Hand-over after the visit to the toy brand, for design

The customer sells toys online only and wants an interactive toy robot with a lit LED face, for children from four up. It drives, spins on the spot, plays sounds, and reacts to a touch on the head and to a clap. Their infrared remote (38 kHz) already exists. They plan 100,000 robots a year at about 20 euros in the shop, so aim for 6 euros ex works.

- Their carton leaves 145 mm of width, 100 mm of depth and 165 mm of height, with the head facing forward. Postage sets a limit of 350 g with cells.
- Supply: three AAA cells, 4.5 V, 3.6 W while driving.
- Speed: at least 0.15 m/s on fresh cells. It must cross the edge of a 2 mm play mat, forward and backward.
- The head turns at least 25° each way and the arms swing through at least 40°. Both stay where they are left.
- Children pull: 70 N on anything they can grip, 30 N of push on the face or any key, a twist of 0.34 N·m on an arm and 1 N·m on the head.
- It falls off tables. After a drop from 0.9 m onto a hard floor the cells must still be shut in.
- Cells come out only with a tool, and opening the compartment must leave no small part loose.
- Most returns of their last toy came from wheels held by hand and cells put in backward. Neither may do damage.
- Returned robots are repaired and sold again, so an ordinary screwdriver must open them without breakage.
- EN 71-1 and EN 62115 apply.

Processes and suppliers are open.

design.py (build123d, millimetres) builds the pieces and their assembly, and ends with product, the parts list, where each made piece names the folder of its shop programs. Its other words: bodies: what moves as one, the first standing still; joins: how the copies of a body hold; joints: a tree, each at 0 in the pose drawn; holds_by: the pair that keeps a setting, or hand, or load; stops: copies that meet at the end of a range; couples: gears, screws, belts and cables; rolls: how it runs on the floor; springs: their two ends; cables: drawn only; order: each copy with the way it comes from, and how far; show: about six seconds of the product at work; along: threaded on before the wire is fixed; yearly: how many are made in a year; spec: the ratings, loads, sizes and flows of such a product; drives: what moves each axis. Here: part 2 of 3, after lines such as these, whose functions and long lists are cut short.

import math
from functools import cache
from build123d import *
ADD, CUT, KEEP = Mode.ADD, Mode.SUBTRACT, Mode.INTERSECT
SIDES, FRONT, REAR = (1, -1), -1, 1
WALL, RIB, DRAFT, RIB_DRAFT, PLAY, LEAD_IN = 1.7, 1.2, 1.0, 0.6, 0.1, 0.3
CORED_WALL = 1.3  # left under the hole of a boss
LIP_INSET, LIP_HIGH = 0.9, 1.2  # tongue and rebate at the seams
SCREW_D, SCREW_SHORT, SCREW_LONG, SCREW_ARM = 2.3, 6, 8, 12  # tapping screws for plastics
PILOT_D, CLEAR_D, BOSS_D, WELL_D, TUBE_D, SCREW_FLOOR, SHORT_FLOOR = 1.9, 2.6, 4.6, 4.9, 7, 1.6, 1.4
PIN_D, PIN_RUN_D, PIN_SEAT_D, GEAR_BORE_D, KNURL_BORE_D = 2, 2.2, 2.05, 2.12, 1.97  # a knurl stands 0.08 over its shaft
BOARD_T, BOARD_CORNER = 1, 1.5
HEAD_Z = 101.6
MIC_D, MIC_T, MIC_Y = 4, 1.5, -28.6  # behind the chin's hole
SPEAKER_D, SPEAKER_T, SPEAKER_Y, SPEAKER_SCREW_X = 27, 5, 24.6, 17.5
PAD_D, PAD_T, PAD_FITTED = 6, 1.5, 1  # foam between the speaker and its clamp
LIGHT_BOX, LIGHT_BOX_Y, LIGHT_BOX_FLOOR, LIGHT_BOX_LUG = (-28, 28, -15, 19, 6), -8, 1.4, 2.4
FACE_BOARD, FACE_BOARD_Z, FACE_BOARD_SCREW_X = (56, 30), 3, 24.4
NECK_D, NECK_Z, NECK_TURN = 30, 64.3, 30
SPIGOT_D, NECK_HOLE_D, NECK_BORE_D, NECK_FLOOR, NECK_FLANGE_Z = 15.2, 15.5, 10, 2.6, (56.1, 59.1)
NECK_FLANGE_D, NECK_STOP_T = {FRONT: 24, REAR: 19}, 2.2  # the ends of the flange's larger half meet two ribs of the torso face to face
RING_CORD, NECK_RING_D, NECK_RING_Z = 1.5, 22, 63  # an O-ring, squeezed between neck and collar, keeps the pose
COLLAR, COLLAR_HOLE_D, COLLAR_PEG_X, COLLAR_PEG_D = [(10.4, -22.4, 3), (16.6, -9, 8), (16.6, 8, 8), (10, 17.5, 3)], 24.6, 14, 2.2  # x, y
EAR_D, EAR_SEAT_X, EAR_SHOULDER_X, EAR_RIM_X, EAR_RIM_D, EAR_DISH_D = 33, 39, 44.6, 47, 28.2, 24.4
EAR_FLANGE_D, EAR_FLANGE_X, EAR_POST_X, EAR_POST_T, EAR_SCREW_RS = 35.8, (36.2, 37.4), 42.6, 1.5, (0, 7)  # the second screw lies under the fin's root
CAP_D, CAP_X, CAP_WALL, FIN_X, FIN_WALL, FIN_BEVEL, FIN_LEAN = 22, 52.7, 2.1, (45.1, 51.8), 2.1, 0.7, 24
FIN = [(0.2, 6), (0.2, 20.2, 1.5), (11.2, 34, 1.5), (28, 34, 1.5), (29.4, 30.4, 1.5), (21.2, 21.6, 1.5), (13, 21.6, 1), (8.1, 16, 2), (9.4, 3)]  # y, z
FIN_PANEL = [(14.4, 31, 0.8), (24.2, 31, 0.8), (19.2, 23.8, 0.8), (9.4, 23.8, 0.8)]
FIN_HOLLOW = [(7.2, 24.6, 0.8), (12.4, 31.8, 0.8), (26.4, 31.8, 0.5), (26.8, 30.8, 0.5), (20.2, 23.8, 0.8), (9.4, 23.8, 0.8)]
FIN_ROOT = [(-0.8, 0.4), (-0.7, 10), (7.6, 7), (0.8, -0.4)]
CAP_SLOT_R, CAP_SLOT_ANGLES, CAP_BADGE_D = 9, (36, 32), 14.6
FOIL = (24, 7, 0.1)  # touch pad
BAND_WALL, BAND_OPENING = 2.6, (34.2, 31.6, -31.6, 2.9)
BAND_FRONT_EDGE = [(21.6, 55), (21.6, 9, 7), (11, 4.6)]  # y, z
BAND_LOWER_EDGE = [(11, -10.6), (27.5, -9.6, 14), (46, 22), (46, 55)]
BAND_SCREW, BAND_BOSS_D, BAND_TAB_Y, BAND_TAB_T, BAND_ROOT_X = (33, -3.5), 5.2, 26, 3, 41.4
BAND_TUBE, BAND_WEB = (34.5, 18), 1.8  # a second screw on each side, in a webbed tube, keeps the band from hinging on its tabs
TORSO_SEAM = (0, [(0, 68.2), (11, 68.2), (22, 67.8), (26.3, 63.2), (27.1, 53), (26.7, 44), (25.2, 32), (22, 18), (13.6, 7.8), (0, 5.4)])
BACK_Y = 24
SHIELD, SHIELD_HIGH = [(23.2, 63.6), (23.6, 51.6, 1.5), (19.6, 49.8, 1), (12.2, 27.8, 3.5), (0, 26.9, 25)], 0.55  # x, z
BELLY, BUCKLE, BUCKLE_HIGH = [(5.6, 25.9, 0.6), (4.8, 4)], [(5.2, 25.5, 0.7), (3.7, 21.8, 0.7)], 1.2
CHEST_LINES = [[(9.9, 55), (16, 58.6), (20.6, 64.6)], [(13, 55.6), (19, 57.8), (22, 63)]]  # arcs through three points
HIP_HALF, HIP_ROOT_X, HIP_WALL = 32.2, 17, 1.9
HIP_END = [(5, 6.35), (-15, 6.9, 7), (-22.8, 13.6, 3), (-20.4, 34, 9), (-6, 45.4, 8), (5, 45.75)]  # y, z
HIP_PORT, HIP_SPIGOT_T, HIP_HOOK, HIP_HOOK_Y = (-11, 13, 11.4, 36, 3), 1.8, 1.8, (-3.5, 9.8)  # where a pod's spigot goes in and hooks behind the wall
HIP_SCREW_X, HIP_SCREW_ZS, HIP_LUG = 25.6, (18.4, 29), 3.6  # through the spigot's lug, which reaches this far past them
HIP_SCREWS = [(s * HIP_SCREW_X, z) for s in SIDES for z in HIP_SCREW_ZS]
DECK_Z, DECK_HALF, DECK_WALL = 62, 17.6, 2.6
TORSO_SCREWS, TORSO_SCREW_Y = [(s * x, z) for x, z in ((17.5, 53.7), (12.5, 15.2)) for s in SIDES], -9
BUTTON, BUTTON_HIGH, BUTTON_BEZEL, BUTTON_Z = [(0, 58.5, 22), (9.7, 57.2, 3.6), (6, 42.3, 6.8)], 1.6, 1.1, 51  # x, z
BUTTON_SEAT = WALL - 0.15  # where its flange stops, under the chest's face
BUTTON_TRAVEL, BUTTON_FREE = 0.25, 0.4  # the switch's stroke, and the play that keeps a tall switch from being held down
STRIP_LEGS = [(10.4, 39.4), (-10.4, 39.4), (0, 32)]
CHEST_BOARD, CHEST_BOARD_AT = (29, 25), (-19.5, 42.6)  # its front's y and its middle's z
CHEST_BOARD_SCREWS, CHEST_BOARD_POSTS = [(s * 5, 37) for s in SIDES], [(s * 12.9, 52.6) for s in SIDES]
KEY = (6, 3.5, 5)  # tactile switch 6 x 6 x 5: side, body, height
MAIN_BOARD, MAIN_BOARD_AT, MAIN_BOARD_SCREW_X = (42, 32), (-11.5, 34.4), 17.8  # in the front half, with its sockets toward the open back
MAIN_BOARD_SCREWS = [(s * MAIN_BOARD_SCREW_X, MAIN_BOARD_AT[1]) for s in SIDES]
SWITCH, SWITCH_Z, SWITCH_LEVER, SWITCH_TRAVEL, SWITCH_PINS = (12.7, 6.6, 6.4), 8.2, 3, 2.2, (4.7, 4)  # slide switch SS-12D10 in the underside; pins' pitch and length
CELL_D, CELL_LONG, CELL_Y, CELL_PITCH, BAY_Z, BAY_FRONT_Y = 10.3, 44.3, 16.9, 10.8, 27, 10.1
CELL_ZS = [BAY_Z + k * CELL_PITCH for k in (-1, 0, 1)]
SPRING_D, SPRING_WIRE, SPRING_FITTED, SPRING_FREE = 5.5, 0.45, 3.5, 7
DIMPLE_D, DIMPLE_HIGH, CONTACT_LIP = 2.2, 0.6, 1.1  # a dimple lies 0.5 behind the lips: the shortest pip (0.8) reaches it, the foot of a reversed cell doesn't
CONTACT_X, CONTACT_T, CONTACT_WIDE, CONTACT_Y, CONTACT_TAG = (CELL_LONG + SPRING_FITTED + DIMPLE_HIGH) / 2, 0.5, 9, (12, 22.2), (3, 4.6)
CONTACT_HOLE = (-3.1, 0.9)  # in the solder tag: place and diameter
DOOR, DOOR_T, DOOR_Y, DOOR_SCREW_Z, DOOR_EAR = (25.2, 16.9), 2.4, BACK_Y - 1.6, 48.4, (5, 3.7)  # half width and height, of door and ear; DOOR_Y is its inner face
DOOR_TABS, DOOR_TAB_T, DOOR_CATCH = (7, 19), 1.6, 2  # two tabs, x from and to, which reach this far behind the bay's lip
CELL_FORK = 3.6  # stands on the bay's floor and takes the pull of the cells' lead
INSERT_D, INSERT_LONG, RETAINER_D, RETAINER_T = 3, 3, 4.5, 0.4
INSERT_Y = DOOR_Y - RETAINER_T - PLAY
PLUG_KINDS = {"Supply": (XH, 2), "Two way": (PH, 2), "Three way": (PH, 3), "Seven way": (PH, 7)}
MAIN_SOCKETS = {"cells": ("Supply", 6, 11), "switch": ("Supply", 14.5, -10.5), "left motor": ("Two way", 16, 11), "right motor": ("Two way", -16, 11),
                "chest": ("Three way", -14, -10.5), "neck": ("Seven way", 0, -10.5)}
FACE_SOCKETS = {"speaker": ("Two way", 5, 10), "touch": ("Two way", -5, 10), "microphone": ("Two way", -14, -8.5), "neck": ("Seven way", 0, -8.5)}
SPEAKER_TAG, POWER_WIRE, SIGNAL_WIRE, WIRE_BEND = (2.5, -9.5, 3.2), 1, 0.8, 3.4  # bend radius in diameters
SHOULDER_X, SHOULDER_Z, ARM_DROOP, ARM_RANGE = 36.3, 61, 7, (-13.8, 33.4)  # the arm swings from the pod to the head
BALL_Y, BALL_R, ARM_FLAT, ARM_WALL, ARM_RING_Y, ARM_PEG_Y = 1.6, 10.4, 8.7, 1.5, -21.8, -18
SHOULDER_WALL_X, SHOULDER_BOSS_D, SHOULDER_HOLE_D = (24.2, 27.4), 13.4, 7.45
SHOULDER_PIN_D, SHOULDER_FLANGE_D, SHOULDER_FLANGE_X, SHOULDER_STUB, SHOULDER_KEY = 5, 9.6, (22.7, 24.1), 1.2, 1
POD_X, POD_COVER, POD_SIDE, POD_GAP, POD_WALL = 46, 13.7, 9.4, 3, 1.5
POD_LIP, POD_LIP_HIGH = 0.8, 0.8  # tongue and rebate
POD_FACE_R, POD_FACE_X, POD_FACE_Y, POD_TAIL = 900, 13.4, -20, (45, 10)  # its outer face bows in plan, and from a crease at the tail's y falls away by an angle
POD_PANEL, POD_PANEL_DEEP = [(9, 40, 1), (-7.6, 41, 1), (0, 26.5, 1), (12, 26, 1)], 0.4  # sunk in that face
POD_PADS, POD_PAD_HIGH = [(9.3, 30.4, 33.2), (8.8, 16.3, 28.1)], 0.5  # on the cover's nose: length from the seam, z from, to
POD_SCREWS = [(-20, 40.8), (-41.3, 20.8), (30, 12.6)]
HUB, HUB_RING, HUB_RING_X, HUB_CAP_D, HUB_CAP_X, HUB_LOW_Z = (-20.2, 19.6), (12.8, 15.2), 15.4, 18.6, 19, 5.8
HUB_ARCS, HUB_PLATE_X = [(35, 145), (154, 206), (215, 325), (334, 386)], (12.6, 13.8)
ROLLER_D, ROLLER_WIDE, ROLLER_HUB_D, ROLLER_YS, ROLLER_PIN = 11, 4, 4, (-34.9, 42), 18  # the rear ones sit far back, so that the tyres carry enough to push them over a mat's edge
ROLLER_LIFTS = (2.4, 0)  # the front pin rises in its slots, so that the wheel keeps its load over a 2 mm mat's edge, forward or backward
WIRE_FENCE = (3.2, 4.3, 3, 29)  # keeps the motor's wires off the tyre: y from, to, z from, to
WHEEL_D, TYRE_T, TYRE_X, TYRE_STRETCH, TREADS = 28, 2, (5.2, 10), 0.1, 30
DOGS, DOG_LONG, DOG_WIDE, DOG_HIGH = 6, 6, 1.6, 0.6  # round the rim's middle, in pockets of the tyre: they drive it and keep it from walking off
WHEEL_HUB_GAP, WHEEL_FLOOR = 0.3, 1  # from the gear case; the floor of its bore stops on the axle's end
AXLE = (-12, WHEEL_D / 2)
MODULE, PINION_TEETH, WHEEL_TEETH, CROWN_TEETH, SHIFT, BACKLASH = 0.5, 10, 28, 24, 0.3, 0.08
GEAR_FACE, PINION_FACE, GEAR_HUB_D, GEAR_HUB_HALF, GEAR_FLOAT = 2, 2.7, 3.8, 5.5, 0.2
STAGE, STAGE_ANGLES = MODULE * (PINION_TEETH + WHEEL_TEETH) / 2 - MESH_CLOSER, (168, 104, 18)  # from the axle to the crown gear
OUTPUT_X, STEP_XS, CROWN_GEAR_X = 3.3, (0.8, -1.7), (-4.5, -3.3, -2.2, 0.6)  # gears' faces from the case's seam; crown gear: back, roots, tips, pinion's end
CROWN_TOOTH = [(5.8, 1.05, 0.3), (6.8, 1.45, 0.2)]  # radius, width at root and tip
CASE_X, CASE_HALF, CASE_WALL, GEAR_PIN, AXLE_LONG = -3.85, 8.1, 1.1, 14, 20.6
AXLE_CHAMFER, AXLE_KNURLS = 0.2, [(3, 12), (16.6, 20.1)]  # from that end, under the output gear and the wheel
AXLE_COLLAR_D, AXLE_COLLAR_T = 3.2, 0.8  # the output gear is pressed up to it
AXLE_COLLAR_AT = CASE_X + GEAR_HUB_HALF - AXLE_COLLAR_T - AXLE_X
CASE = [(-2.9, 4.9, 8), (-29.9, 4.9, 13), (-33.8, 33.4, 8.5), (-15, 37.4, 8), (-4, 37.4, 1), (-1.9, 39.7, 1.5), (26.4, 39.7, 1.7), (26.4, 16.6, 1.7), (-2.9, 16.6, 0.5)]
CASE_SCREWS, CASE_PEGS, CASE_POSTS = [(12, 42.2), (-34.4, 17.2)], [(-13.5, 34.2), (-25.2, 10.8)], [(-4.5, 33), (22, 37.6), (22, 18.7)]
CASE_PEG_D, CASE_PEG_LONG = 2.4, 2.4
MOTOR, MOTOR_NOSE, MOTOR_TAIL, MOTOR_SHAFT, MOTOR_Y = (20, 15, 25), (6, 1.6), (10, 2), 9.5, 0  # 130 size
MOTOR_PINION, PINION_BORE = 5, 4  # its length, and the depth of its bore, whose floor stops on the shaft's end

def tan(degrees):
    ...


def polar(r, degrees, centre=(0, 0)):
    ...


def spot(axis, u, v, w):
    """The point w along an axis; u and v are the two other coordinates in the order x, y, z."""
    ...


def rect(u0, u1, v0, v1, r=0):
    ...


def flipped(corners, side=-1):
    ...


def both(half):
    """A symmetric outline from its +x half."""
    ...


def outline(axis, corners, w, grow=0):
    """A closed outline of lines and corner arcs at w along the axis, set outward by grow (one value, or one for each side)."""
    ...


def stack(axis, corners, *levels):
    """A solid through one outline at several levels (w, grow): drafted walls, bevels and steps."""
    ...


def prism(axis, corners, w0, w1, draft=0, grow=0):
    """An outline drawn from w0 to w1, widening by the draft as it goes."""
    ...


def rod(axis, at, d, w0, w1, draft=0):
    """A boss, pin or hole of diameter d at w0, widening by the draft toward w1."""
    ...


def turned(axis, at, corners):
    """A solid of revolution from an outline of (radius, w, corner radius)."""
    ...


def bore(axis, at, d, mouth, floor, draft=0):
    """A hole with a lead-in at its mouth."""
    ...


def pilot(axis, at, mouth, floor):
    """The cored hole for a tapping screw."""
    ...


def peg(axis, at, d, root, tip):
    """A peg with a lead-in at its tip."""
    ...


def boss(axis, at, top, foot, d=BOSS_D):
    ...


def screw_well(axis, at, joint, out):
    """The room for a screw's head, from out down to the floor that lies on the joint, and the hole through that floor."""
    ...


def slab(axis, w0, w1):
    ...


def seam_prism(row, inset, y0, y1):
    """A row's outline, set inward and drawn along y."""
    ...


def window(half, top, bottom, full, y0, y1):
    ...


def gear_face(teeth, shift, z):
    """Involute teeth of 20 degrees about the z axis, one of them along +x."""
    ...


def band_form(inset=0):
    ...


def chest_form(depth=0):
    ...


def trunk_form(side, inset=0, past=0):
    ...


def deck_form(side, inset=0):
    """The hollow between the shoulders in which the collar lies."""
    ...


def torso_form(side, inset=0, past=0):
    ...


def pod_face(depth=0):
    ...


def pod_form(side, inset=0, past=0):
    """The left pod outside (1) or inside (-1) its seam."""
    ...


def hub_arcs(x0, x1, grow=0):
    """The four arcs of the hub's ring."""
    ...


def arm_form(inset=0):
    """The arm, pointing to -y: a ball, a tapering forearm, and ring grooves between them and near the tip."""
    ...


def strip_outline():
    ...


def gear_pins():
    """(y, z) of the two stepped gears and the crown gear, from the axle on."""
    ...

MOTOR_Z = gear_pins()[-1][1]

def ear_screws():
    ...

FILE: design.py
@cache
def make_ear_fin_left():
    """The flag is hollow behind. The stem is solid and runs on under the cap to its screw"""
    (back, face), r = FIN_X, CAP_D / 2
    with BuildPart() as fin:
        add(stack("x", FIN, (back, 0), (face - FIN_BEVEL, -0.08), (face, -FIN_BEVEL)))
        add(prism("x", FIN_HOLLOW, back - 1, face - FIN_WALL, -DRAFT), mode=CUT)
        add(prism("x", FIN_PANEL, face - 0.5, face + 0.2, 30), mode=CUT)
        add(turned("x", (0, 0), [(0, back), (r, back), (r - 0.12, CAP_X, 0.7), (CAP_BADGE_D / 2 + 0.2, CAP_X), (CAP_BADGE_D / 2, CAP_X + 0.3), (0, CAP_X + 0.3)]))
        add(rod("x", (0, 0), CAP_D - 2 * CAP_WALL, back - 1, CAP_X - CAP_WALL, -DRAFT) - prism("x", FIN_ROOT, back, CAP_X, DRAFT), mode=CUT)
        add([boss("x", at, EAR_POST_X, CAP_X - 1) for at in ear_screws()])
        add([pilot("x", at, EAR_POST_X, CAP_X - CORED_WALL) for at in ear_screws()], mode=CUT)
        with BuildSketch(Plane.YZ.offset(CAP_X - 0.5)):
            for turn in (0, 180):
                SlotArc(Edge.make_circle(CAP_SLOT_R, start_angle=turn + CAP_SLOT_ANGLES[0], end_angle=turn + sum(CAP_SLOT_ANGLES)), 1.1)
        extrude(amount=1, mode=CUT)
    return fin.part


def other_hand(left):
    with BuildPart() as right:
        add(left)
        mirror(about=Plane.YZ, mode=Mode.REPLACE)
    return right.part


def make_ear_fin_right():
    return other_hand(make_ear_fin_left())


def band_tab(side, root):
    """A screw's tab, which grows taller toward its root in the band's wall."""
    x, z = BAND_SCREW
    return flipped([(x - 2.7, z - 3.4, 2), (root, z - 3.4), (root, z + 7), (BAND_ROOT_X - 3, z + 7), (x - 2.7, z + 2.6, 2)], side)


def make_headband():
    (x, z), (tube_x, tube_z) = BAND_SCREW, BAND_TUBE
    tubes = [boss("y", (s * tube_x, tube_z), BAND_TAB_Y, 46, TUBE_D) for s in SIDES]
    with BuildPart() as room:
        add(band_form(BAND_WALL))
        add(tubes, mode=CUT)
        for s in SIDES:
            add(prism("y", flipped(rect(tube_x, 46, tube_z - BAND_WEB / 2, tube_z + BAND_WEB / 2), s), BAND_TAB_Y, 46, RIB_DRAFT), mode=CUT)
            add(prism("y", band_tab(s, 46), BAND_TAB_Y, BAND_TAB_Y + BAND_TAB_T), mode=CUT)
            add(stack("y", flipped(rect(BAND_ROOT_X, 46, z - 3.3, z + 7), s), (BAND_TAB_Y + 1, 0), (40, [0, 0, 0.25, -0.25])), mode=CUT)
    with BuildPart() as band:
        add(band_form())
        add(room.part, mode=CUT)
        add(window(*BAND_OPENING, 36, 45) - tubes, mode=CUT)
        add(prism("x", BAND_FRONT_EDGE + BAND_LOWER_EDGE, -50, 50), mode=KEEP)
        add(rod("x", (0, 0), EAR_D + 2 * PLAY, -50, 50), mode=CUT)
        add([rod("y", (s * x, z), CLEAR_D, 20, 35) for s in SIDES], mode=CUT)
        add([screw_well("y", (s * tube_x, tube_z), BAND_TAB_Y, 46) for s in SIDES], mode=CUT)
    return band.part


# ---- Torso and arms

def torso_blank(side):
    """A solid half of the torso with its shoulders, and its tongue or rebate."""
    with BuildPart() as blank:
        add(torso_form(side))
        for s in SIDES:
            r, x = SHOULDER_BOSS_D / 2, SHOULDER_WALL_X[1]
            add(turned("x", (0, SHOULDER_Z), [(0, s * 21), (r, s * 21), (r, s * (x - 0.1), 0.8), (3, s * x), (0, s * x)]) & slab("y", 0, side * 10))
        inset = LIP_INSET - PLAY * (side == REAR)
        lip = seam_prism(TORSO_SEAM, inset, -0.5, LIP_HIGH) + prism("y", rect(-HIP_HALF, HIP_HALF, HIP_END[0][1] + 0.1, HIP_END[-1][1] - 0.1, 2.2), -0.5, LIP_HIGH, grow=-inset)
        add(lip & slab("z", 0, HIP_END[-1][1] + PLAY * side), mode=ADD if side == FRONT else CUT)
    return blank.part


def torso_room(side):
    """The hollow of a half of the torso, with the seats of the shoulder pins' flanges."""
    with BuildPart() as room:
        add(torso_form(side, WALL, 2))
        for s in SIDES:
            add(prism("y", flipped([(SHOULDER_WALL_X[0] + 0.05, 55), (29, 50), (29, 70), (SHOULDER_WALL_X[0] + 0.05, 70)], s), -side * 3, side * 30, RIB_DRAFT), mode=CUT)
            add(rod("x", (0, SHOULDER_Z), SHOULDER_FLANGE_D + 0.6, s * (SHOULDER_FLANGE_X[0] - 1), s * (SHOULDER_WALL_X[0] + 0.05)))
    return room.part


def torso_ports():
    """The openings in the torso's seam: neck, collar pegs, shoulders, hips and the switch's lever."""
    half, lever = SWITCH_TRAVEL / 2 + SWITCH_LEVER / 2 + 0.5, SWITCH[1] / 2 + SWITCH_LEVER / 2 + 0.4
    y0, y1, z0, z1, _ = HIP_PORT
    port = [(0, z0 - 0.15), (y1, z0, 1), (y1, z1, 1), (0, z1 + 0.15), (y0, z1, 1), (y0, z0, 1)]
    ports = [rod("z", (0, 0), NECK_HOLE_D, 58, 66), prism("z", rect(-half, half, -lever, LIP_HIGH + 0.3), 3, SWITCH_Z + 0.5)]
    for s in SIDES:
        ports += [rod("z", (s * COLLAR_PEG_X, 0), COLLAR_PEG_D + 2 * PLAY, 58, 66), rod("x", (0, SHOULDER_Z), SHOULDER_HOLE_D, s * 23, s * 30),
                  prism("x", port, s * 29, s * 35, grow=PLAY)]
    return ports


def chest_line(points, side):
    """A fine groove along an arc, drawn along y."""
    arc = Edge.make_three_point_arc(*[(side * x, -32, z) for x, z in points])
    return Solid.extrude(Face(Wire([arc]).offset_2d(0.25)), (0, 24, 0))


def make_torso_front():
    board_y, (wide, deep, high) = CHEST_BOARD_AT[0], SWITCH
    bosses = [(at, TORSO_SCREW_Y) for at in TORSO_SCREWS] + [(at, board_y) for at in CHEST_BOARD_SCREWS] + [(at, MAIN_BOARD_AT[0]) for at in MAIN_BOARD_SCREWS] + [(at, HIP_PORT[0]) for at in HIP_SCREWS]
    with BuildPart() as room:
        add(torso_room(FRONT))
        add(prism("y", both(BUTTON), -33, -22, RIB_DRAFT, 1.55) & chest_form(BUTTON_SEAT) & slab("z", 30, 54.4))
        add([boss("y", at, y, -29) for at, y in bosses], mode=CUT)
        add([prism("y", rect(x, math.copysign(HIP_HALF, x), z - RIB / 2, z + RIB / 2), HIP_PORT[0] - 0.3, -29, RIB_DRAFT) for x, z in HIP_SCREWS], mode=CUT)
        add([boss("y", at, board_y, -29, 2.2) for at in CHEST_BOARD_POSTS], mode=CUT)
        x, top = wide / 2 + PLAY, SWITCH_Z + high + PLAY
        add(prism("y", rect(-x - 0.5, x + 0.5, 4, SWITCH_Z - 0.1), -PLAY, -20, RIB_DRAFT), mode=CUT)
        for s in SIDES:  # the switch's channel
            add(prism("y", flipped([(x + 0.05, 4), (x + 1.1, 4), (x + 1.1, top + 1.1), (x - 1, top + 1.1), (x - 1, top + 0.05), (x + 0.05, top + 0.05)], s), -PLAY, -28, 0.5), mode=CUT)
        add(prism("y", rect(-RIB / 2, RIB / 2, 4, SWITCH_Z + 3), -deep - PLAY, -28, RIB_DRAFT), mode=CUT)
    with BuildPart() as plates:
        add(prism("y", both(SHIELD), -32, -6, RIB_DRAFT))
        add(prism("y", both(BELLY), -32, 1, RIB_DRAFT))
        add(trunk_form(FRONT, -SHIELD_HIGH), mode=KEEP)
        add(deck_form(FRONT, 0.02), mode=CUT)
        add(prism("y", both(BUTTON), -20, -33, 5, BUTTON_BEZEL - 0.7), mode=CUT)
        add([chest_line(points, s) for points in CHEST_LINES for s in SIDES], mode=CUT)
    with BuildPart() as shell:
        add(torso_blank(FRONT))
        add(plates.part)
        add(prism("y", both(BUCKLE), -31, -27.5, 5) & chest_form(-BUCKLE_HIGH))
        add(room.part, mode=CUT)
        add(prism("y", both(BUTTON), -33, -24.5, grow=0.25), mode=CUT)
        add(prism("y", strip_outline(), -33, -23), mode=CUT)
        add(torso_ports(), mode=CUT)
        add([pilot("y", at, y, -29) & torso_form(FRONT, CORED_WALL, 2) for at, y in bosses], mode=CUT)
    return shell.part


def contact_places():
    """Side, middle z and length of each contact plate: two join neighbouring cells, two end the row."""
    return [(s, BAY_Z - s * CELL_PITCH / 2, CELL_PITCH + CONTACT_WIDE) for s in SIDES] + [(s, BAY_Z + s * CELL_PITCH, CONTACT_WIDE) for s in SIDES]


def door_outline():
    (half, high), (ear, over) = DOOR, DOOR_EAR
    return both([(ear, DOOR_SCREW_Z + over, 3), (ear, BAY_Z + high, 2), (half, BAY_Z + high, 1), (half, BAY_Z - high, 1)])


def bay_room():
    """Three troughs for the cells, the slots of the contact plates, and the door's rebate."""
    reach, high = CONTACT_X - CONTACT_LIP, 1.5 * CELL_PITCH + PLAY
    with BuildPart() as bay:
        add(prism("y", rect(-reach, reach, BAY_Z - high, BAY_Z + high), CELL_Y - 2.8, 26, RIB_DRAFT))
        add([rod("x", (CELL_Y, z), CELL_PITCH - PLAY, -reach, reach) for z in CELL_ZS])
        for s, z, long in contact_places():
            add(prism("y", flipped(rect(reach - 1, CONTACT_X + 0.2, z - long / 2 + 0.9, z + long / 2 - 0.9), s), CONTACT_Y[0], 26, RIB_DRAFT))
            add(prism("y", flipped(rect(CONTACT_X - 0.05, CONTACT_X + CONTACT_T, z - long / 2 - PLAY, z + long / 2 + PLAY), s), CONTACT_Y[0], 26, RIB_DRAFT))
        add(prism("y", door_outline(), DOOR_Y, 26.5, grow=2 * PLAY))
    return bay.part


def make_torso_rear():
    (ear, over), (stop_x, stop_y) = DOOR_EAR, polar(NECK_FLANGE_D[REAR] / 2 + 0.3, NECK_TURN)
    with BuildPart() as stops:
        add([prism("y", flipped(rect(stop_x, stop_x + NECK_STOP_T, NECK_FLANGE_Z[0] - 0.3, 61), s), stop_y, 26, 0.5) for s in SIDES])
        add(prism("z", both([(0, 0), polar(60, NECK_TURN)]), 50, 65), mode=KEEP)
    with BuildPart() as bay:
        add(prism("y", rect(-CONTACT_X - 2.1, CONTACT_X + 2.1, 3, BAY_Z + DOOR[1] + 1.3), BAY_FRONT_Y, 26, RIB_DRAFT))
        for z in CELL_ZS:  # its floor follows the troughs
            root = (CELL_Y - 4.2, z + CELL_PITCH / 2, 1) if z < CELL_ZS[-1] else (CELL_Y - 2.4, z + CELL_PITCH - 3)
            add(prism("x", [(BAY_FRONT_Y - 0.1, z + 1.8), root, (BAY_FRONT_Y - 0.1, z + CELL_PITCH - 1.8)], 3.6 - CONTACT_X, CONTACT_X - 3.6), mode=CUT)
        add([prism("y", flipped(rect(POWER_WIRE / 2 + 0.05, POWER_WIRE / 2 + RIB, BAY_Z - 1.4, BAY_Z + 1.4), s), BAY_FRONT_Y - CELL_FORK, BAY_FRONT_Y + 0.5, RIB_DRAFT) for s in SIDES])
    with BuildPart() as room:
        add(torso_room(REAR))
        add([bay.part, stops.part], mode=CUT)
        add(prism("y", rect(-ear - 1.4, ear + 1.4, DOOR_SCREW_Z - 5.4, DOOR_SCREW_Z + over + 1.4, 3), DOOR_Y - RIB, 26, RIB_DRAFT), mode=CUT)
        add(prism("y", rect(-3.4, 3.4, DOOR_SCREW_Z - 5.4, DOOR_SCREW_Z + 3.4, 3), INSERT_Y - INSERT_LONG - 0.3, 26, RIB_DRAFT), mode=CUT)
        add(prism("y", rect(4.7, 4.7 + RIB, 4, SWITCH_Z + 3), LIP_HIGH - 1, 11, RIB_DRAFT), mode=CUT)
    with BuildPart() as shell:
        add(torso_blank(REAR))
        add(room.part, mode=CUT)
        add(prism("y", rect(4.8, 4.6 + RIB, SWITCH_Z + 0.3, SWITCH_Z + 2.9), PLAY, 2))
        add([boss("y", at, TORSO_SCREW_Y, BACK_Y - 1.5 if at[1] > BAY_Z else 12, TUBE_D) for at in TORSO_SCREWS])
        for x, z in CHEST_BOARD_POSTS:  # fingers on the upper tubes back the chest board against a push on the button
            add(prism("y", flipped(rect(abs(x) - 0.9, abs(x) + 1.6, z - RIB / 2, z + RIB / 2), math.copysign(1, x)), CHEST_BOARD_AT[0] + BOARD_T + PLAY, BACK_Y - 1.5, 0.5))
        add(bay_room(), mode=CUT)
        add(torso_ports(), mode=CUT)
        add([screw_well("y", at, TORSO_SCREW_Y, 26) for at in TORSO_SCREWS], mode=CUT)
        for s, z, _ in contact_places():
            add(prism("y", flipped(rect(CONTACT_X - 0.7, CONTACT_X + CONTACT_T, z - CONTACT_TAG[0] / 2 - 0.2, z + CONTACT_TAG[0] / 2 + 0.2), s), 9, 13), mode=CUT)
        add(door_catches(), mode=CUT)
        add(rod("y", (0, DOOR_SCREW_Z), INSERT_D, 17, 26), mode=CUT)
        add(rod("y", (0, DOOR_SCREW_Z), RETAINER_D + 0.4, INSERT_Y, 26), mode=CUT)
    return shell.part


def door_catches():
    """The channels through the bay's lower wall in which the door's tabs lie."""
    low, (x0, x1) = BAY_Z - DOOR[1] - 2 * PLAY, DOOR_TABS
    return [prism("y", flipped(rect(x0 - 0.3, x1 + 0.3, low - DOOR_CATCH - PLAY, low + 1), s), DOOR_Y, 0.5, 0.5) for s in SIDES]


def make_battery_door():
    outside, low = DOOR_Y + DOOR_T, BAY_Z - DOOR[1]
    with BuildPart() as door:
        add(stack("y", door_outline(), (DOOR_Y, 0), (outside - 0.6, -0.03), (outside, -0.6)))
        tab = [(DOOR_Y, low + 2.2), (DOOR_Y, low - 2 * PLAY - DOOR_CATCH), (DOOR_Y - DOOR_TAB_T, low - 2 * PLAY - DOOR_CATCH, 1), (DOOR_Y - DOOR_TAB_T, low + 2)]
        add([prism("x", tab, s * DOOR_TABS[0], s * DOOR_TABS[1]) for s in SIDES])
        add([prism("y", rect(-7, 7, z - 0.5, z + 0.5, 0.4), outside - 0.5, outside + 0.4) for z in (36, 38.5, 41)])
        add(rod("y", (0, DOOR_SCREW_Z), 2.2, 20, 26), mode=CUT)
    return door.part


def contact_outline(long, reach=CONTACT_TAG[1]):
    """A contact plate in its flat: x along the cells' row, y from the bay's floor to its mouth, and a tag that reaches through that floor."""
    high, half = CONTACT_Y[1] - CONTACT_Y[0], CONTACT_TAG[0] / 2
    return both([(long / 2, high, 0.8), (long / 2, 0, 0.8), (half, 0, 0.3), (half, -reach)])


def dimples(cells):
    return [((k - (cells - 1) / 2) * CELL_PITCH, CELL_Y - CONTACT_Y[0]) for k in range(cells)]


def contact_plate(cells, reach=CONTACT_TAG[1]):
    """A plate for one cell or two. Each dimple meets a cell's pip or centres a spring."""
    r = DIMPLE_D / 2
    with BuildPart() as plate:
        add(prism("z", contact_outline(CONTACT_WIDE + (cells - 1) * CELL_PITCH, reach), 0, CONTACT_T))
        for face, mode in ((CONTACT_T, ADD), (0, CUT)):
            add([turned("z", at, [(0, face), (r + DIMPLE_HIGH, face), (r, face + DIMPLE_HIGH), (0, face + DIMPLE_HIGH)]) for at in dimples(cells)], mode=mode)
    return plate.part


def make_bridge_contact():
    """Its tag is bent over behind the bay's floor once it is in."""
    (wide, reach), t = CONTACT_TAG, CONTACT_T
    straight = CONTACT_Y[0] - BAY_FRONT_Y - t + 0.05
    tip = 2 * t + reach - straight - 0.75 * math.pi * t
    with BuildPart() as contact:
        add(contact_plate(2, straight))
        bend = [(0.2 - straight, 0), (-straight - 2 * t, 0, 2 * t), (-straight - 2 * t, tip), (-straight - t, tip), (-straight - t, t, t), (0.2 - straight, t)]
        add(prism("x", bend, -wide / 2, wide / 2))
    return contact.part


def make_end_contact():
    """The wire that is soldered through its tag keeps it in."""
    with BuildPart() as contact:
        add(contact_plate(1))
        with Locations((0, CONTACT_HOLE[0])):
            Hole(CONTACT_HOLE[1] / 2)
    return contact.part


def make_cell_spring():
    with BuildPart() as spring:
        with BuildSketch():
            Circle(SPRING_D / 2)
            Circle(SPRING_D / 2 - SPRING_WIRE, mode=CUT)
        extrude(amount=SPRING_FITTED)
    return spring.part

def make_collar():
    with BuildPart() as collar:
        add(stack("z", both(COLLAR), (DECK_Z, 0), (DECK_Z + 0.9, -0.05), (NECK_Z - 0.5, -0.6), (NECK_Z, -1.5)))
        add([peg("z", (s * COLLAR_PEG_X, 0), COLLAR_PEG_D, DECK_Z + 0.5, DECK_Z - 2.2) for s in SIDES])
        add(bore("z", (0, 0), COLLAR_HOLE_D, NECK_Z, DECK_Z - 1), mode=CUT)
    return collar.part


def make_chest_button():
    with BuildPart() as button:
        add(prism("y", both(BUTTON), -22, -33, -RIB_DRAFT, PLAY))
        add(chest_form(-BUTTON_HIGH), mode=KEEP)
        fillet(button.faces().sort_by(Axis.Y)[0].edges(), 1)
        add(prism("y", both(BUTTON), -22, -33, grow=1.3) & chest_form(BUTTON_SEAT + BUTTON_FREE) & slab("z", 30, 54))
        add(chest_form(BUTTON_SEAT + BUTTON_FREE + 1.1), mode=CUT)
        add(prism("y", both(BUTTON), -21, -33, -RIB_DRAFT, -1.2) & chest_form(1.5 - BUTTON_HIGH), mode=CUT)
        add(boss("y", (0, BUTTON_Z), CHEST_BOARD_AT[0] - KEY[2], -30, 2.8))
    return button.part


def make_light_strip():
    with BuildPart() as strip:
        add(prism("y", strip_outline(), -22, -33, grow=-PLAY))
        add(chest_form(-SHIELD_HIGH), mode=KEEP)
        flange = [(15.6, 46), (12.2, 46), (8.9, 41), (8.3, 33.6), (0, 33.6 + 0.01)]
        add(prism("y", flange + flipped(flange[-2::-1]) + [(-9.8, 29.6), (9.8, 29.6)], -21, -33) & chest_form(WALL + 0.06))
        add(chest_form(WALL + 1.3), mode=CUT)
        add([boss("y", at, CHEST_BOARD_AT[0], -28, 2.2) & chest_form(WALL + 0.6) for at in STRIP_LEGS])
    return strip.part


def make_arm_inner():
    stub = -ARM_FLAT - SHOULDER_STUB
    with BuildPart() as room:
        add(arm_form(ARM_WALL))
        add(slab("x", -15, -ARM_FLAT + WALL), mode=CUT)
        add(boss("x", (ARM_PEG_Y, 0), 0, -9, 4), mode=CUT)
    with BuildPart() as half:
        add(arm_form())
        add(slab("x", -ARM_FLAT, 0), mode=KEEP)
        add(peg("x", (0, 0), SHOULDER_HOLE_D - 0.3, -ARM_FLAT + 1, stub))
        add(room.part, mode=CUT)
        add(rod("x", (0, 0), SHOULDER_PIN_D + PLAY, stub - 1, -ARM_FLAT + 0.2), mode=CUT)
        add(prism("x", rect(-3, 3, -SHOULDER_KEY / 2, SHOULDER_KEY / 2), 0.3 - ARM_FLAT - SHOULDER_KEY, 0.4 - ARM_FLAT))  # keys the shoulder pin
        add(rod("x", (0, 0), CLEAR_D, stub, 0), mode=CUT)
        add(bore("x", (ARM_PEG_Y, 0), PIN_RUN_D, 0, -5), mode=CUT)
    return half.part


def make_arm_outer():
    with BuildPart() as room:
        add(arm_form(ARM_WALL))
        add(boss("x", (ARM_PEG_Y, 0), 0, 9, 3), mode=CUT)
    with BuildPart() as half:
        add(arm_form())
        add(slab("x", 0, 15), mode=KEEP)
        add(room.part, mode=CUT)
        add(boss("x", (0, 0), -ARM_FLAT + WALL, BALL_R - ARM_WALL + 0.2) & arm_form(ARM_WALL / 2).fuse(slab("x", -9, 0)))
        add(peg("x", (ARM_PEG_Y, 0), PIN_D, 0.5, -3.5))
        add(pilot("x", (0, 0), -ARM_FLAT + WALL, 7.5), mode=CUT)
    return half.part


def make_shoulder_pin():
    """From the face under its screw's head."""
    flange, long = SHOULDER_FLANGE_X[1] - SHOULDER_FLANGE_X[0], SHOULDER_X - ARM_FLAT + 0.2 - SHOULDER_FLANGE_X[0]
    with BuildPart() as pin:
        Cylinder(SHOULDER_FLANGE_D / 2, flange, align=(Align.CENTER, Align.CENTER, Align.MIN))
        add(peg("z", (0, 0), SHOULDER_PIN_D, 0, long))
        Hole(CLEAR_D / 2)
        with Locations((0, 0, long)):
            Box(SHOULDER_PIN_D + 1, SHOULDER_KEY + 2 * PLAY, 2 * SHOULDER_KEY, mode=CUT)
    return pin.part


# ---- Pods and drives

def roller_slots():
    return [rod("x", (y, ROLLER_D / 2), ROLLER_D + 0.6, -ROLLER_WIDE / 2 - 0.3, ROLLER_WIDE / 2 + 0.3) for y in ROLLER_YS]


def wheel_slot():
    return prism("x", rect(AXLE[0] - 11.7, AXLE[0] + 11.7, -1, 5.6), TYRE_X[1] + 0.6, -2, RIB_DRAFT)


def pin_outlines(d):
    """Round each roller's pin, and as much taller as that may rise."""
    return [rect(y - d / 2, y + d / 2, (ROLLER_D - d) / 2, (ROLLER_D + d) / 2 + lift, d / 2 - 0.05) for y, lift in zip(ROLLER_YS, ROLLER_LIFTS)]


def pod_room(side, screw_d):
    """The hollow of shell or cover, with the bosses for screws and roller pins."""
    seam = -POD_LIP_HIGH
    with BuildPart() as room:
        add(pod_form(side, POD_WALL, 2))
        add([boss("x", at, seam, side * 15, screw_d) for at in POD_SCREWS], mode=CUT)
        (y, z), (nose_y, nose_z), (tail_y, tail_z) = POD_SCREWS
        ties = [rect(y - RIB / 2, y + RIB / 2, z, 50)] + [rect(-50, nose_y, nose_z - 2.6, nose_z + 2.6), rect(tail_y - RIB / 2, tail_y + RIB / 2, 0, tail_z)] * (side < 0)
        add([prism("x", tie, seam, side * 15, RIB_DRAFT) for tie in ties], mode=CUT)
        add([prism("x", corners, side * (ROLLER_WIDE / 2 + 0.3), side * 15, RIB_DRAFT) for corners in pin_outlines(4.2)], mode=CUT)
    return room.part


def roller_seats(side):
    """The pins' seats, and behind each a narrower hole that cores its boss out to the wall."""
    mouth, floor = ROLLER_WIDE / 2 + 0.3, ROLLER_PIN / 2 + 2 * PLAY
    levels = [(mouth - 0.2, LEAD_IN), (mouth, LEAD_IN), (mouth + LEAD_IN, 0), (floor, (mouth - floor) * tan(RIB_DRAFT))]
    ends = [POD_FACE_X - POD_WALL - 0.3 - (side > 0) * (y - POD_FACE_Y) ** 2 / (2 * POD_FACE_R) for y in ROLLER_YS]  # the shell's face bows
    cores = [prism("x", corners, side * (floor - 0.5), side * end, -RIB_DRAFT) for corners, end in zip(pin_outlines(1.2), ends)]
    return [stack("x", corners, *[(side * x, grow) for x, grow in levels]) for corners in pin_outlines(PIN_RUN_D + 0.06)] + cores


@cache
def make_pod_shell_left():
    (inner, outer), cap = HUB_RING, HUB_CAP_D / 2
    with BuildPart() as room:
        add(pod_room(1, BOSS_D))
        add(rod("x", HUB, 2 * outer + 1.2, HUB_PLATE_X[1], 9, DRAFT) & slab("z", HUB_LOW_Z - 0.4, 60))
        add([boss("x", at, CASE_X + CASE_HALF, 15, 2.4) for at in CASE_POSTS], mode=CUT)
        add(prism("x", rect(*WIRE_FENCE), CASE_X + CASE_HALF + 0.5, 15, RIB_DRAFT), mode=CUT)
    with BuildPart() as shell:
        add(pod_form(1))
        add(pod_form(1, POD_LIP, 2) & slab("x", -POD_LIP_HIGH, 0.5))
        hub = turned("x", HUB, [(0, 11), (21, 11), (21, 12.6), (outer + 0.6, HUB_RING_X - 0.1, 1.5), (inner - 0.3, HUB_RING_X + 0.3), (cap + 1.6, HUB_CAP_X - 1.1, 3), (0, HUB_CAP_X - 0.9)])
        add(hub & prism("x", rect(-50, 10, POD_GAP + 0.7, 50), 10, 20, -3))
        add(room.part, mode=CUT)
        add(prism("x", POD_PANEL, POD_FACE_X - 1.2, POD_FACE_X + 0.2, 10) - pod_face(POD_PANEL_DEEP), mode=CUT)
        add(hub_arcs(12.5, 20, PLAY), mode=CUT)
        add(rod("x", HUB, HUB_CAP_D + 2 * PLAY, 12, 20, RIB_DRAFT), mode=CUT)
        add([wheel_slot(), *roller_slots()], mode=CUT)
        add(roller_seats(1), mode=CUT)
        add([pilot("x", at, -POD_LIP_HIGH, 14) & pod_form(1, POD_WALL, 2) for at in POD_SCREWS], mode=CUT)
    return shell.part


def hook_windows():
    """The windows through the cover under the hooks of its spigot."""
    hook = HIP_HALF - HIP_WALL - 0.15 - POD_X
    return [prism("x", rect(*HIP_HOOK_Y, z, z + way * (HIP_HOOK + 0.2)), hook, -POD_COVER + 2.2, RIB_DRAFT) for z, way in zip(HIP_PORT[2:4], (-1, 1))]


@cache
def make_pod_cover_left():
    (y0, _, z0, z1, _), (low, high), t = HIP_PORT, HIP_SCREW_ZS, HIP_SPIGOT_T
    hook, floor, screws = HIP_HALF - HIP_WALL - 0.15 - POD_X, CASE_X - CASE_HALF, HIP_SCREW_X - POD_X
    with BuildPart() as cover:
        add(pod_form(-1))
        for long, bottom, top in POD_PADS:
            add(prism("y", [(2, bottom), (-long, bottom + 0.15, 1), (-long, top - 0.15, 1), (2, top)], -50, -38) & pod_form(-1, -POD_PAD_HIGH))
        add(pod_form(1, POD_LIP - PLAY, 2) & slab("x", -POD_LIP_HIGH, 0.5), mode=CUT)
        add(prism("x", rect(*HIP_PORT), hook - t, -POD_COVER + 1, RIB_DRAFT))
        add(prism("x", rect(*HIP_HOOK_Y, z0 - HIP_HOOK, z1 + HIP_HOOK), hook, hook - t, grow=[0, -0.2, 0, -0.2]))
        add(pod_room(-1, TUBE_D), mode=CUT)
        add(prism("x", rect(y0 - 6, y0 + 7, z0 - 4, z1 + 3, 4), floor - 1, floor))  # a pad stiffens the wall at the lug's root
        add(hook_windows(), mode=CUT)
        add(prism("x", rect(*HIP_PORT), hook - t, -POD_COVER + 2.2, RIB_DRAFT, -t), mode=CUT)
        add(prism("x", rect(y0, y0 + t, low - HIP_LUG, high + HIP_LUG), hook - t, screws - HIP_LUG, -RIB_DRAFT))
        add([rod("y", (screws, z), CLEAR_D - 2 * PLAY, y0 - 1, y0 + t + 1) for z in HIP_SCREW_ZS], mode=CUT)
        add([rod("x", at, BOSS_D, floor - 1, floor) for at in CASE_PEGS[1:] + CASE_POSTS[1:]])
        add(prism("x", rect(MOTOR_Y + 16, MOTOR_Y + 16 + RIB, MOTOR_Z - 6.8, MOTOR_Z + 6.8), floor - 1, CASE_X - MOTOR[1] / 2 - 0.05))  # on the motor's flat, against its torque
        add([peg("x", at, CASE_PEG_D, floor - 1, floor + CASE_PEG_LONG) for at in CASE_PEGS])
        add(roller_slots(), mode=CUT)
        add(roller_seats(-1), mode=CUT)
        add([screw_well("x", at, -POD_LIP_HIGH, -15) for at in POD_SCREWS], mode=CUT)
    return cover.part


def make_pod_shell_right():
    return other_hand(make_pod_shell_left())


def make_pod_cover_right():
    return other_hand(make_pod_cover_left())


def make_hub_ornament():
    """Placed as in the left pod; turned about z, it serves the right one too."""
    (back, front), cap = HUB_PLATE_X, HUB_CAP_D / 2
    with BuildPart() as ornament:
        add(rod("x", HUB, 2 * HUB_RING[1] + 0.6, back, front) & slab("z", HUB_LOW_Z - 0.2, 60))
        add(hub_arcs(front - 0.5, HUB_RING_X + 0.3))
        add(turned("x", HUB, [(0, back), (cap + 0.08, back), (cap, HUB_CAP_X - 0.4, 0.6), (cap - 3, HUB_CAP_X, 8), (0, HUB_CAP_X)]))
        add(rod("x", HUB, HUB_CAP_D - 2.6, back - 1, HUB_CAP_X - 1.6, -DRAFT), mode=CUT)
    return ornament.part


def make_roller():
    """A rounded rim on a web and a hub"""
    hub, rim, half = ROLLER_HUB_D / 2, ROLLER_D / 2 - RIB, ROLLER_WIDE / 2
    with BuildPart() as roller:
        add(turned("z", (0, 0), [(PIN_RUN_D / 2, -half), (ROLLER_D / 2, -half, RIB - 0.2), (ROLLER_D / 2, half, RIB - 0.2), (PIN_RUN_D / 2, half)]))
        add([turned("z", (0, 0), [(hub, s * half), (rim, s * half), (rim - 0.1, s * RIB / 2), (hub + 0.1, s * RIB / 2)]) for s in SIDES], mode=CUT)
    return roller.part


def gear_case(side):
    """The half of the gear case on one side of its seam, which holds the motor's axis."""
    floor = side * (CASE_HALF - CASE_WALL)
    low = [x - GEAR_FLOAT for x in (*STEP_XS, CROWN_GEAR_X[0])]
    high = [x + GEAR_FLOAT for x in (*(x + GEAR_FACE + PINION_FACE for x in STEP_XS), CROWN_GEAR_X[3])]
    with BuildPart() as case:
        add(prism("x", CASE, 0, side * CASE_HALF, -DRAFT))
        add(prism("x", CASE, -side, floor, -DRAFT, -CASE_WALL), mode=CUT)
        add(prism("x", rect(MOTOR_Y - RIB, MOTOR_Y - 0.14, 17.2, 39), 0, floor + side * 0.5, 0.5))
        for at, top in zip(gear_pins(), high if side > 0 else low):
            add(rod("x", at, GEAR_HUB_D + 0.1, top, floor + side * 0.5, 0.5))
            add(bore("x", at, PIN_SEAT_D, top, side * (GEAR_PIN / 2 + PLAY * (side > 0))), mode=CUT)
        add(boss("x", AXLE, side * (GEAR_HUB_HALF + GEAR_FLOAT), floor + side * 0.5))
        add(bore("x", AXLE, GEAR_BORE_D, side * (GEAR_HUB_HALF + GEAR_FLOAT), side * 10), mode=CUT)
        for (y, z), (u, v) in zip(CASE_SCREWS, ((0, -1.55), (1.65, 0))):
            top, tie = SHORT_FLOOR if side > 0 else -5.6, rect(y + u - 2, y + u + 2, z + v - 2, z + v + 2)
            add([rod("x", (y, z), BOSS_D + 0.3, 0, top, -RIB_DRAFT), prism("x", tie, 0, top, -RIB_DRAFT)])
            add(rod("x", (y, z), CLEAR_D, -1, 3) if side > 0 else pilot("x", (y, z), 0, -7), mode=CUT)
        add(motor_seat(), mode=CUT)
        add([bore("x", at, CASE_PEG_D + PLAY, side * CASE_HALF, floor - side) for at in CASE_PEGS], mode=CUT)
    return case.part


def motor_seat():
    """The room for a 130 motor: its flats lie in windows, its nose and tail in half holes."""
    long = MOTOR[2]
    return [stack("x", rect(MOTOR_Y, MOTOR_Y + long, MOTOR_Z - 7.4, MOTOR_Z + 7.4), (-10, 0), (0, 0.12), (10, 0)),
            rod("y", (0, MOTOR_Z), MOTOR_NOSE[0] + PLAY, MOTOR_Y - 2, MOTOR_Y + 1), rod("y", (0, MOTOR_Z), MOTOR_TAIL[0] + PLAY, MOTOR_Y + long - 1, MOTOR_Y + long + 3)]


def make_gear_case():
    return gear_case(-1)


def make_gear_case_lid():
    return gear_case(1)


def make_motor_pinion():
    with BuildPart() as pinion:
        extrude(gear_face(PINION_TEETH, SHIFT, 0), MOTOR_PINION, dir=(0, 0, 1))
        add(bore("z", (0, 0), KNURL_BORE_D, 0, PINION_BORE), mode=CUT)
    return pinion.part


def make_crown_gear():
    back, roots, tips, end = CROWN_GEAR_X
    tooth = Solid.make_loft([outline("x", [(-root / 2, roots - 0.05), (root / 2, roots - 0.05), (tip / 2, tips), (-tip / 2, tips)], r) for r, root, tip in CROWN_TOOTH], ruled=True)
    with BuildPart() as gear:
        add(rod("z", (0, 0), 2 * CROWN_TOOTH[1][0] + 0.2, back, roots))
        with PolarLocations(0, CROWN_TEETH, start_angle=180 / CROWN_TEETH):
            add(tooth)
        extrude(gear_face(PINION_TEETH, SHIFT, roots), end - roots, dir=(0, 0, 1))
        Hole(GEAR_BORE_D / 2)
    return gear.part


def make_step_gear():
    with BuildPart() as gear:
        extrude(gear_face(WHEEL_TEETH, -SHIFT, 0), GEAR_FACE, dir=(0, 0, 1))
        extrude(gear_face(PINION_TEETH, SHIFT, GEAR_FACE), PINION_FACE, dir=(0, 0, 1))
        Hole(GEAR_BORE_D / 2)
    return gear.part


def make_output_gear():
    """The axle's collar lies in its counterbore in the left pod, and against its hub's end in the right one."""
    seat = GEAR_HUB_HALF - AXLE_COLLAR_T
    with BuildPart() as gear:
        extrude(gear_face(WHEEL_TEETH, -SHIFT, OUTPUT_X), GEAR_HUB_HALF - OUTPUT_X, dir=(0, 0, 1))
        add(rod("z", (0, 0), GEAR_HUB_D, -seat, seat, 0.5))
        add(rod("z", (0, 0), AXLE_COLLAR_D + 2 * PLAY, seat, GEAR_HUB_HALF + 1), mode=CUT)
        add([bore("z", (0, 0), KNURL_BORE_D, seat, -1), rod("z", (0, 0), PIN_SEAT_D, -0.5, -seat - 1, RIB_DRAFT)], mode=CUT)
    return gear.part


def axle_profile():
    """Radius and distance from its inboard end."""
    r, c, collar, low, high = PIN_D / 2, AXLE_CHAMFER, AXLE_COLLAR_D / 2, AXLE_COLLAR_AT, AXLE_COLLAR_AT + AXLE_COLLAR_T
    return [(0, 0), (r - c, 0), (r, c), (r, low), (collar - c, low), (collar, low + c), (collar, high - c), (collar - c, high), (r, high), (r, AXLE_LONG - c), (r - c, AXLE_LONG), (0, AXLE_LONG)]


def make_axle():
    """Knurled where the output gear and the wheel sit. Its collar and the wheel's hub straddle the gear case's outboard bearing."""
    with BuildPart() as axle:
        add(turned("z", (0, 0), axle_profile()))
    return axle.part


def rim_dogs():
    r, middle, half = WHEEL_D / 2 - TYRE_T, sum(TYRE_X) / 2, DOG_WIDE / 2
    dog = turned("z", (0, 0), [(r - 0.5, middle - half), (r + DOG_HIGH, middle - half, 0.4), (r + DOG_HIGH, middle + half, 0.4), (r - 0.5, middle + half)]) & prism("z", rect(0, WHEEL_D, -DOG_LONG / 2, DOG_LONG / 2), *TYRE_X)
    return [dog.rotate(Axis.Z, 360 * k / DOGS) for k in range(DOGS)]


def make_wheel():
    """About z, with its faces where they lie in the pod."""
    (inner, outer), r, hub = TYRE_X, (WHEEL_D + TYRE_STRETCH) / 2 - TYRE_T, CASE_X + CASE_HALF + WHEEL_HUB_GAP
    with BuildPart() as wheel:
        add(turned("z", (0, 0), [(0, hub), (2.3, hub), (2.4, outer - RIB), (r - 1.3, outer - RIB), (r - 1.2, inner), (r - LEAD_IN, inner), (r, inner + LEAD_IN), (r + 0.03, sum(TYRE_X) / 2), (r, outer), (0, outer)]))
        add(rim_dogs())
        add(bore("z", (0, 0), KNURL_BORE_D, hub, outer - WHEEL_FLOOR), mode=CUT)
    return wheel.part


def make_tyre():
    inner, outer = TYRE_X
    with BuildPart() as tyre:
        add(turned("z", (0, 0), [(WHEEL_D / 2 - TYRE_T, inner), (WHEEL_D / 2, inner, 0.5), (WHEEL_D / 2, outer, 0.5), (WHEEL_D / 2 - TYRE_T + 0.05, outer)]))
        add(rim_dogs(), mode=CUT)
        with BuildSketch(Plane.XY.offset(inner - 1)):
            with PolarLocations(WHEEL_D / 2, TREADS, start_angle=180 / TREADS):
                Circle(0.5)
        extrude(amount=outer - inner + 2, mode=CUT)
    return tyre.part


# ---- Circuit boards, bare

def bare_board(size, holes):
    with BuildPart() as board:
        with BuildSketch():
            RectangleRounded(*size, BOARD_CORNER)
            with Locations(*holes):
                Circle(CLEAR_D / 2, mode=CUT)
        extrude(amount=BOARD_T)
    return board.part


MAIN_BOARD_HOLES = [(s * MAIN_BOARD_SCREW_X, 0) for s in SIDES]
FACE_BOARD_HOLES = [(s * FACE_BOARD_SCREW_X, 0) for s in SIDES]
CHEST_BOARD_HOLES = [(x, z - CHEST_BOARD_AT[1]) for x, z in CHEST_BOARD_SCREWS]


def make_main_board():
    return bare_board(MAIN_BOARD, MAIN_BOARD_HOLES)


def make_face_board():
    return bare_board(FACE_BOARD, FACE_BOARD_HOLES)


def make_chest_board():
    return bare_board(CHEST_BOARD, CHEST_BOARD_HOLES)


# ---- Bought parts

def pan_screw(d, head_d, head_high, long, point):
    with BuildPart() as screw:
        add(turned("z", (0, 0), [(0, -long), (d / 2 - point / 2, -long), (d / 2, point - long), (d / 2, 0), (head_d / 2, 0), (head_d / 2, head_high, head_high * 0.6), (0, head_high)]))
        with BuildSketch(Plane.XY.offset(head_high)):
            Rectangle(d, 0.5)
            Rectangle(0.5, d)
        extrude(amount=-1, mode=CUT)
    return screw.part


def make_short_screw():
    return pan_screw(SCREW_D, 4.4, 1.9, SCREW_SHORT, 1.8)


def make_long_screw():
    return pan_screw(SCREW_D, 4.4, 1.9, SCREW_LONG, 1.8)


def make_arm_screw():
    return pan_screw(SCREW_D, 4.4, 1.9, SCREW_ARM, 1.8)


def make_door_screw():
    return pan_screw(2, 4, 1.6, 6, 0.4)


def make_door_insert():
    """Brass, M2, melted into its boss. Its knurl is left off."""
    with BuildPart() as insert:
        Cylinder(INSERT_D / 2, INSERT_LONG, align=(Align.CENTER, Align.CENTER, Align.MAX))
        Hole(1)
    return insert.part


def make_screw_retainer():
    """A nylon washer that grips the thread and keeps the screw in the door."""
    with BuildPart() as washer:
        Cylinder(RETAINER_D / 2, RETAINER_T, align=(Align.CENTER, Align.CENTER, Align.MIN))
        Hole(1)
    return washer.part


def dowel(long):
    with BuildPart() as pin:
        Cylinder(PIN_D / 2, long, align=(Align.CENTER, Align.CENTER, Align.MIN))
        chamfer(pin.edges().filter_by(GeomType.CIRCLE), 0.2)
    return pin.part


def make_gear_pin():
    return dowel(GEAR_PIN)


def make_roller_pin():
    return dowel(ROLLER_PIN)


def o_ring(bore_d):
    with BuildPart() as ring:
        Torus((bore_d + RING_CORD) / 2, RING_CORD / 2)
    return ring.part


def make_neck_ring():
    return o_ring(NECK_RING_D)


def make_shoulder_ring():
    return o_ring(SHOULDER_PIN_D)


def make_motor():
    """The can of a 130 motor, shaft along z, flats across y, with its two solder tags on the tail."""
    wide, thick, long = MOTOR
    tail = -long - MOTOR_TAIL[1]
    with BuildPart() as can:
        with BuildSketch():
            Circle(wide / 2)
            Rectangle(wide + 1, thick, mode=KEEP)
        extrude(amount=-long)
        add([rod("z", (0, 0), MOTOR_NOSE[0], 0, MOTOR_NOSE[1]), rod("z", (0, 0), MOTOR_TAIL[0], -long, tail)])
        add([prism("z", rect(s * 2.2, s * 3.8, -0.2, 0.2), tail, tail - 1) for s in SIDES])
        add(rod("z", (0, 0), PIN_D + PLAY, -long, 2), mode=CUT)
    return can.part


def make_motor_shaft():
    """The knurl on its end is left off."""
    with BuildPart() as shaft:
        add(peg("z", (0, 0), PIN_D, PLAY - MOTOR[2], MOTOR_SHAFT))
    return shaft.part


def make_cell():
    with BuildPart() as cell:
        Cylinder(CELL_D / 2, CELL_LONG - 1.2, align=(Align.CENTER, Align.CENTER, Align.MIN))
        chamfer(cell.edges().filter_by(GeomType.CIRCLE), 0.4)
        Cylinder(1.85, CELL_LONG, align=(Align.CENTER, Align.CENTER, Align.MIN))
    return cell.part


def make_speaker():
    """Its rim on z = 0 and its magnet above."""
    r = SPEAKER_D / 2
    with BuildPart() as speaker:
        add(turned("z", (0, 0), [(0, 1), (4, 1), (r - 1.5, 0.4), (r - 1.5, 0), (r, 0), (r, 2.2), (r - 2, 2.4), (7, 3), (7, SPEAKER_T), (0, SPEAKER_T)]))
        x, y, top = SPEAKER_TAG
        add([rod("z", (s * x, y), 2, 2.2, top) for s in SIDES])
    return speaker.part


def make_speaker_pad():
    with BuildPart() as pad:
        Cylinder(PAD_D / 2, PAD_T, align=(Align.CENTER, Align.CENTER, Align.MIN))
    return pad.part


def make_microphone():
    with BuildPart() as capsule:
        Cylinder(MIC_D / 2, MIC_T, align=(Align.CENTER, Align.CENTER, Align.MIN))
    return capsule.part


def make_touch_foil():
    with BuildPart() as foil:
        Box(*FOIL, align=(Align.CENTER, Align.CENTER, Align.MAX))
    return foil.part


def make_key_switch():
    side, high, _ = KEY
    with BuildPart() as body:
        Box(side, side, high, align=(Align.CENTER, Align.CENTER, Align.MIN))
        add(rod("z", (0, 0), 3.6, high - 1 - BUTTON_TRAVEL, high), mode=CUT)
    return body.part


def make_key_plunger():
    with BuildPart() as plunger:
        add(peg("z", (0, 0), 3.5, KEY[1] - 1, KEY[2]))
    return plunger.part


def make_power_switch():
    """Its face on z = 0, its three pins above, and the lever's slot below."""
    reach = (SWITCH_TRAVEL + SWITCH_LEVER) / 2
    with BuildPart() as body:
        Box(*SWITCH, align=(Align.CENTER, Align.CENTER, Align.MIN))
        with Locations((0, 0, SWITCH[2])):
            with GridLocations(SWITCH_PINS[0], 0, 3, 1):
                Box(0.8, 1.3, SWITCH_PINS[1], align=(Align.CENTER, Align.CENTER, Align.MIN))
        Box(2 * reach, SWITCH_LEVER + PLAY, 2.05, align=(Align.CENTER, Align.CENTER, Align.MIN), mode=CUT)
    return body.part


def make_power_lever():
    with BuildPart() as lever:
        add(prism("z", rect(-SWITCH_LEVER / 2, SWITCH_LEVER / 2, -SWITCH_LEVER / 2, SWITCH_LEVER / 2), -5, 2))
    return lever.part


def plug_nose(kind, tight=0):
    """The part of a plug that goes into its socket, with the rib that keys it."""
    (pitch, wide, high, _), ways = PLUG_KINDS[kind]
    x, y = ways * pitch / 2 + 0.45 + tight, wide / 2 - 0.5 + tight
    return prism("z", both([(x, y), (x, -y), (0.8, -y), (0.8, -wide / 2)]), 1.2, high)


def socket(kind):
    (pitch, wide, high, _), ways = PLUG_KINDS[kind]
    with BuildPart() as housing:
        Box((ways + 0.95) * pitch, wide, high, align=(Align.CENTER, Align.CENTER, Align.MIN))
        add(plug_nose(kind), mode=CUT)
    return housing.part


def plug(kind):
    """About its socket's origin."""
    (pitch, wide, high, mated), ways = PLUG_KINDS[kind]
    with BuildPart() as housing:
        add(plug_nose(kind, 0.02))
        with Locations((0, 0, high)):
            Box((ways + 0.9) * pitch, wide - PLAY, mated - high, align=(Align.CENTER, Align.CENTER, Align.MIN))
    return housing.part


def make_supply_socket():
    return socket("Supply")


def make_supply_plug():
    return plug("Supply")


def make_two_way_socket():
    return socket("Two way")


def make_two_way_plug():
    return plug("Two way")


def make_three_way_socket():
    return socket("Three way")


def make_three_way_plug():
    return plug("Three way")


def make_seven_way_socket():
    return socket("Seven way")


def make_seven_way_plug():
    return plug("Seven way")


# ---- Where the pieces lie

def facing(axis, way, at, w):
    """A place whose z points along an axis."""
    return Location(Plane(spot(axis, *at, w), x_dir=spot(axis, 1, 0, 0), z_dir=spot(axis, 0, 0, way)))


def gear_angles():
    """How crown gear, stepped gears and output gear are turned so that their teeth mesh."""
    angles = [0]
    for toward in STAGE_ANGLES[::-1]:
        angles.append(toward - (180 - PINION_TEETH * (toward + 180 - angles[-1])) / WHEEL_TEETH)
    return angles


def gear_place(side, at, x=0, angle=0):
    return facing("x", 1, at, side * (POD_X + CASE_X) + x) * Rot(0, 0, angle)


def arm_place(side):
    return Pos(side * SHOULDER_X, 0, SHOULDER_Z) * Rot(ARM_DROOP, 0, 0) * Rot(0, 90 - 90 * side, 0)


def motor_place(side):
    return Location(Plane((side * (POD_X + CASE_X), MOTOR_Y, MOTOR_Z), x_dir=(0, 0, 1), z_dir=(0, -1, 0)))


def contact_place(side, z):
    return Location(Plane((side * (CONTACT_X + CONTACT_T), CONTACT_Y[0], z), x_dir=(0, 0, side), z_dir=(-side, 0, 0)))


def socket_place(board, x, y):
    """On the main board or the face board, pointing backward."""
    face, z = (MAIN_BOARD_AT[0], MAIN_BOARD_AT[1] - y) if board == "main" else (LIGHT_BOX_Y, HEAD_Z + FACE_BOARD_Z + y)
    return facing("y", 1, (x, z), face + BOARD_T)


def socket_places(kind):
    return [socket_place(board, *row[1:]) for board, rows in (("main", MAIN_SOCKETS), ("face", FACE_SOCKETS)) for row in rows.values() if row[0] == kind]


HEAD = Pos(0, 0, HEAD_Z)
CELL_WAYS = (1, -1, 1)  # where each cell's plus points, from the lowest up
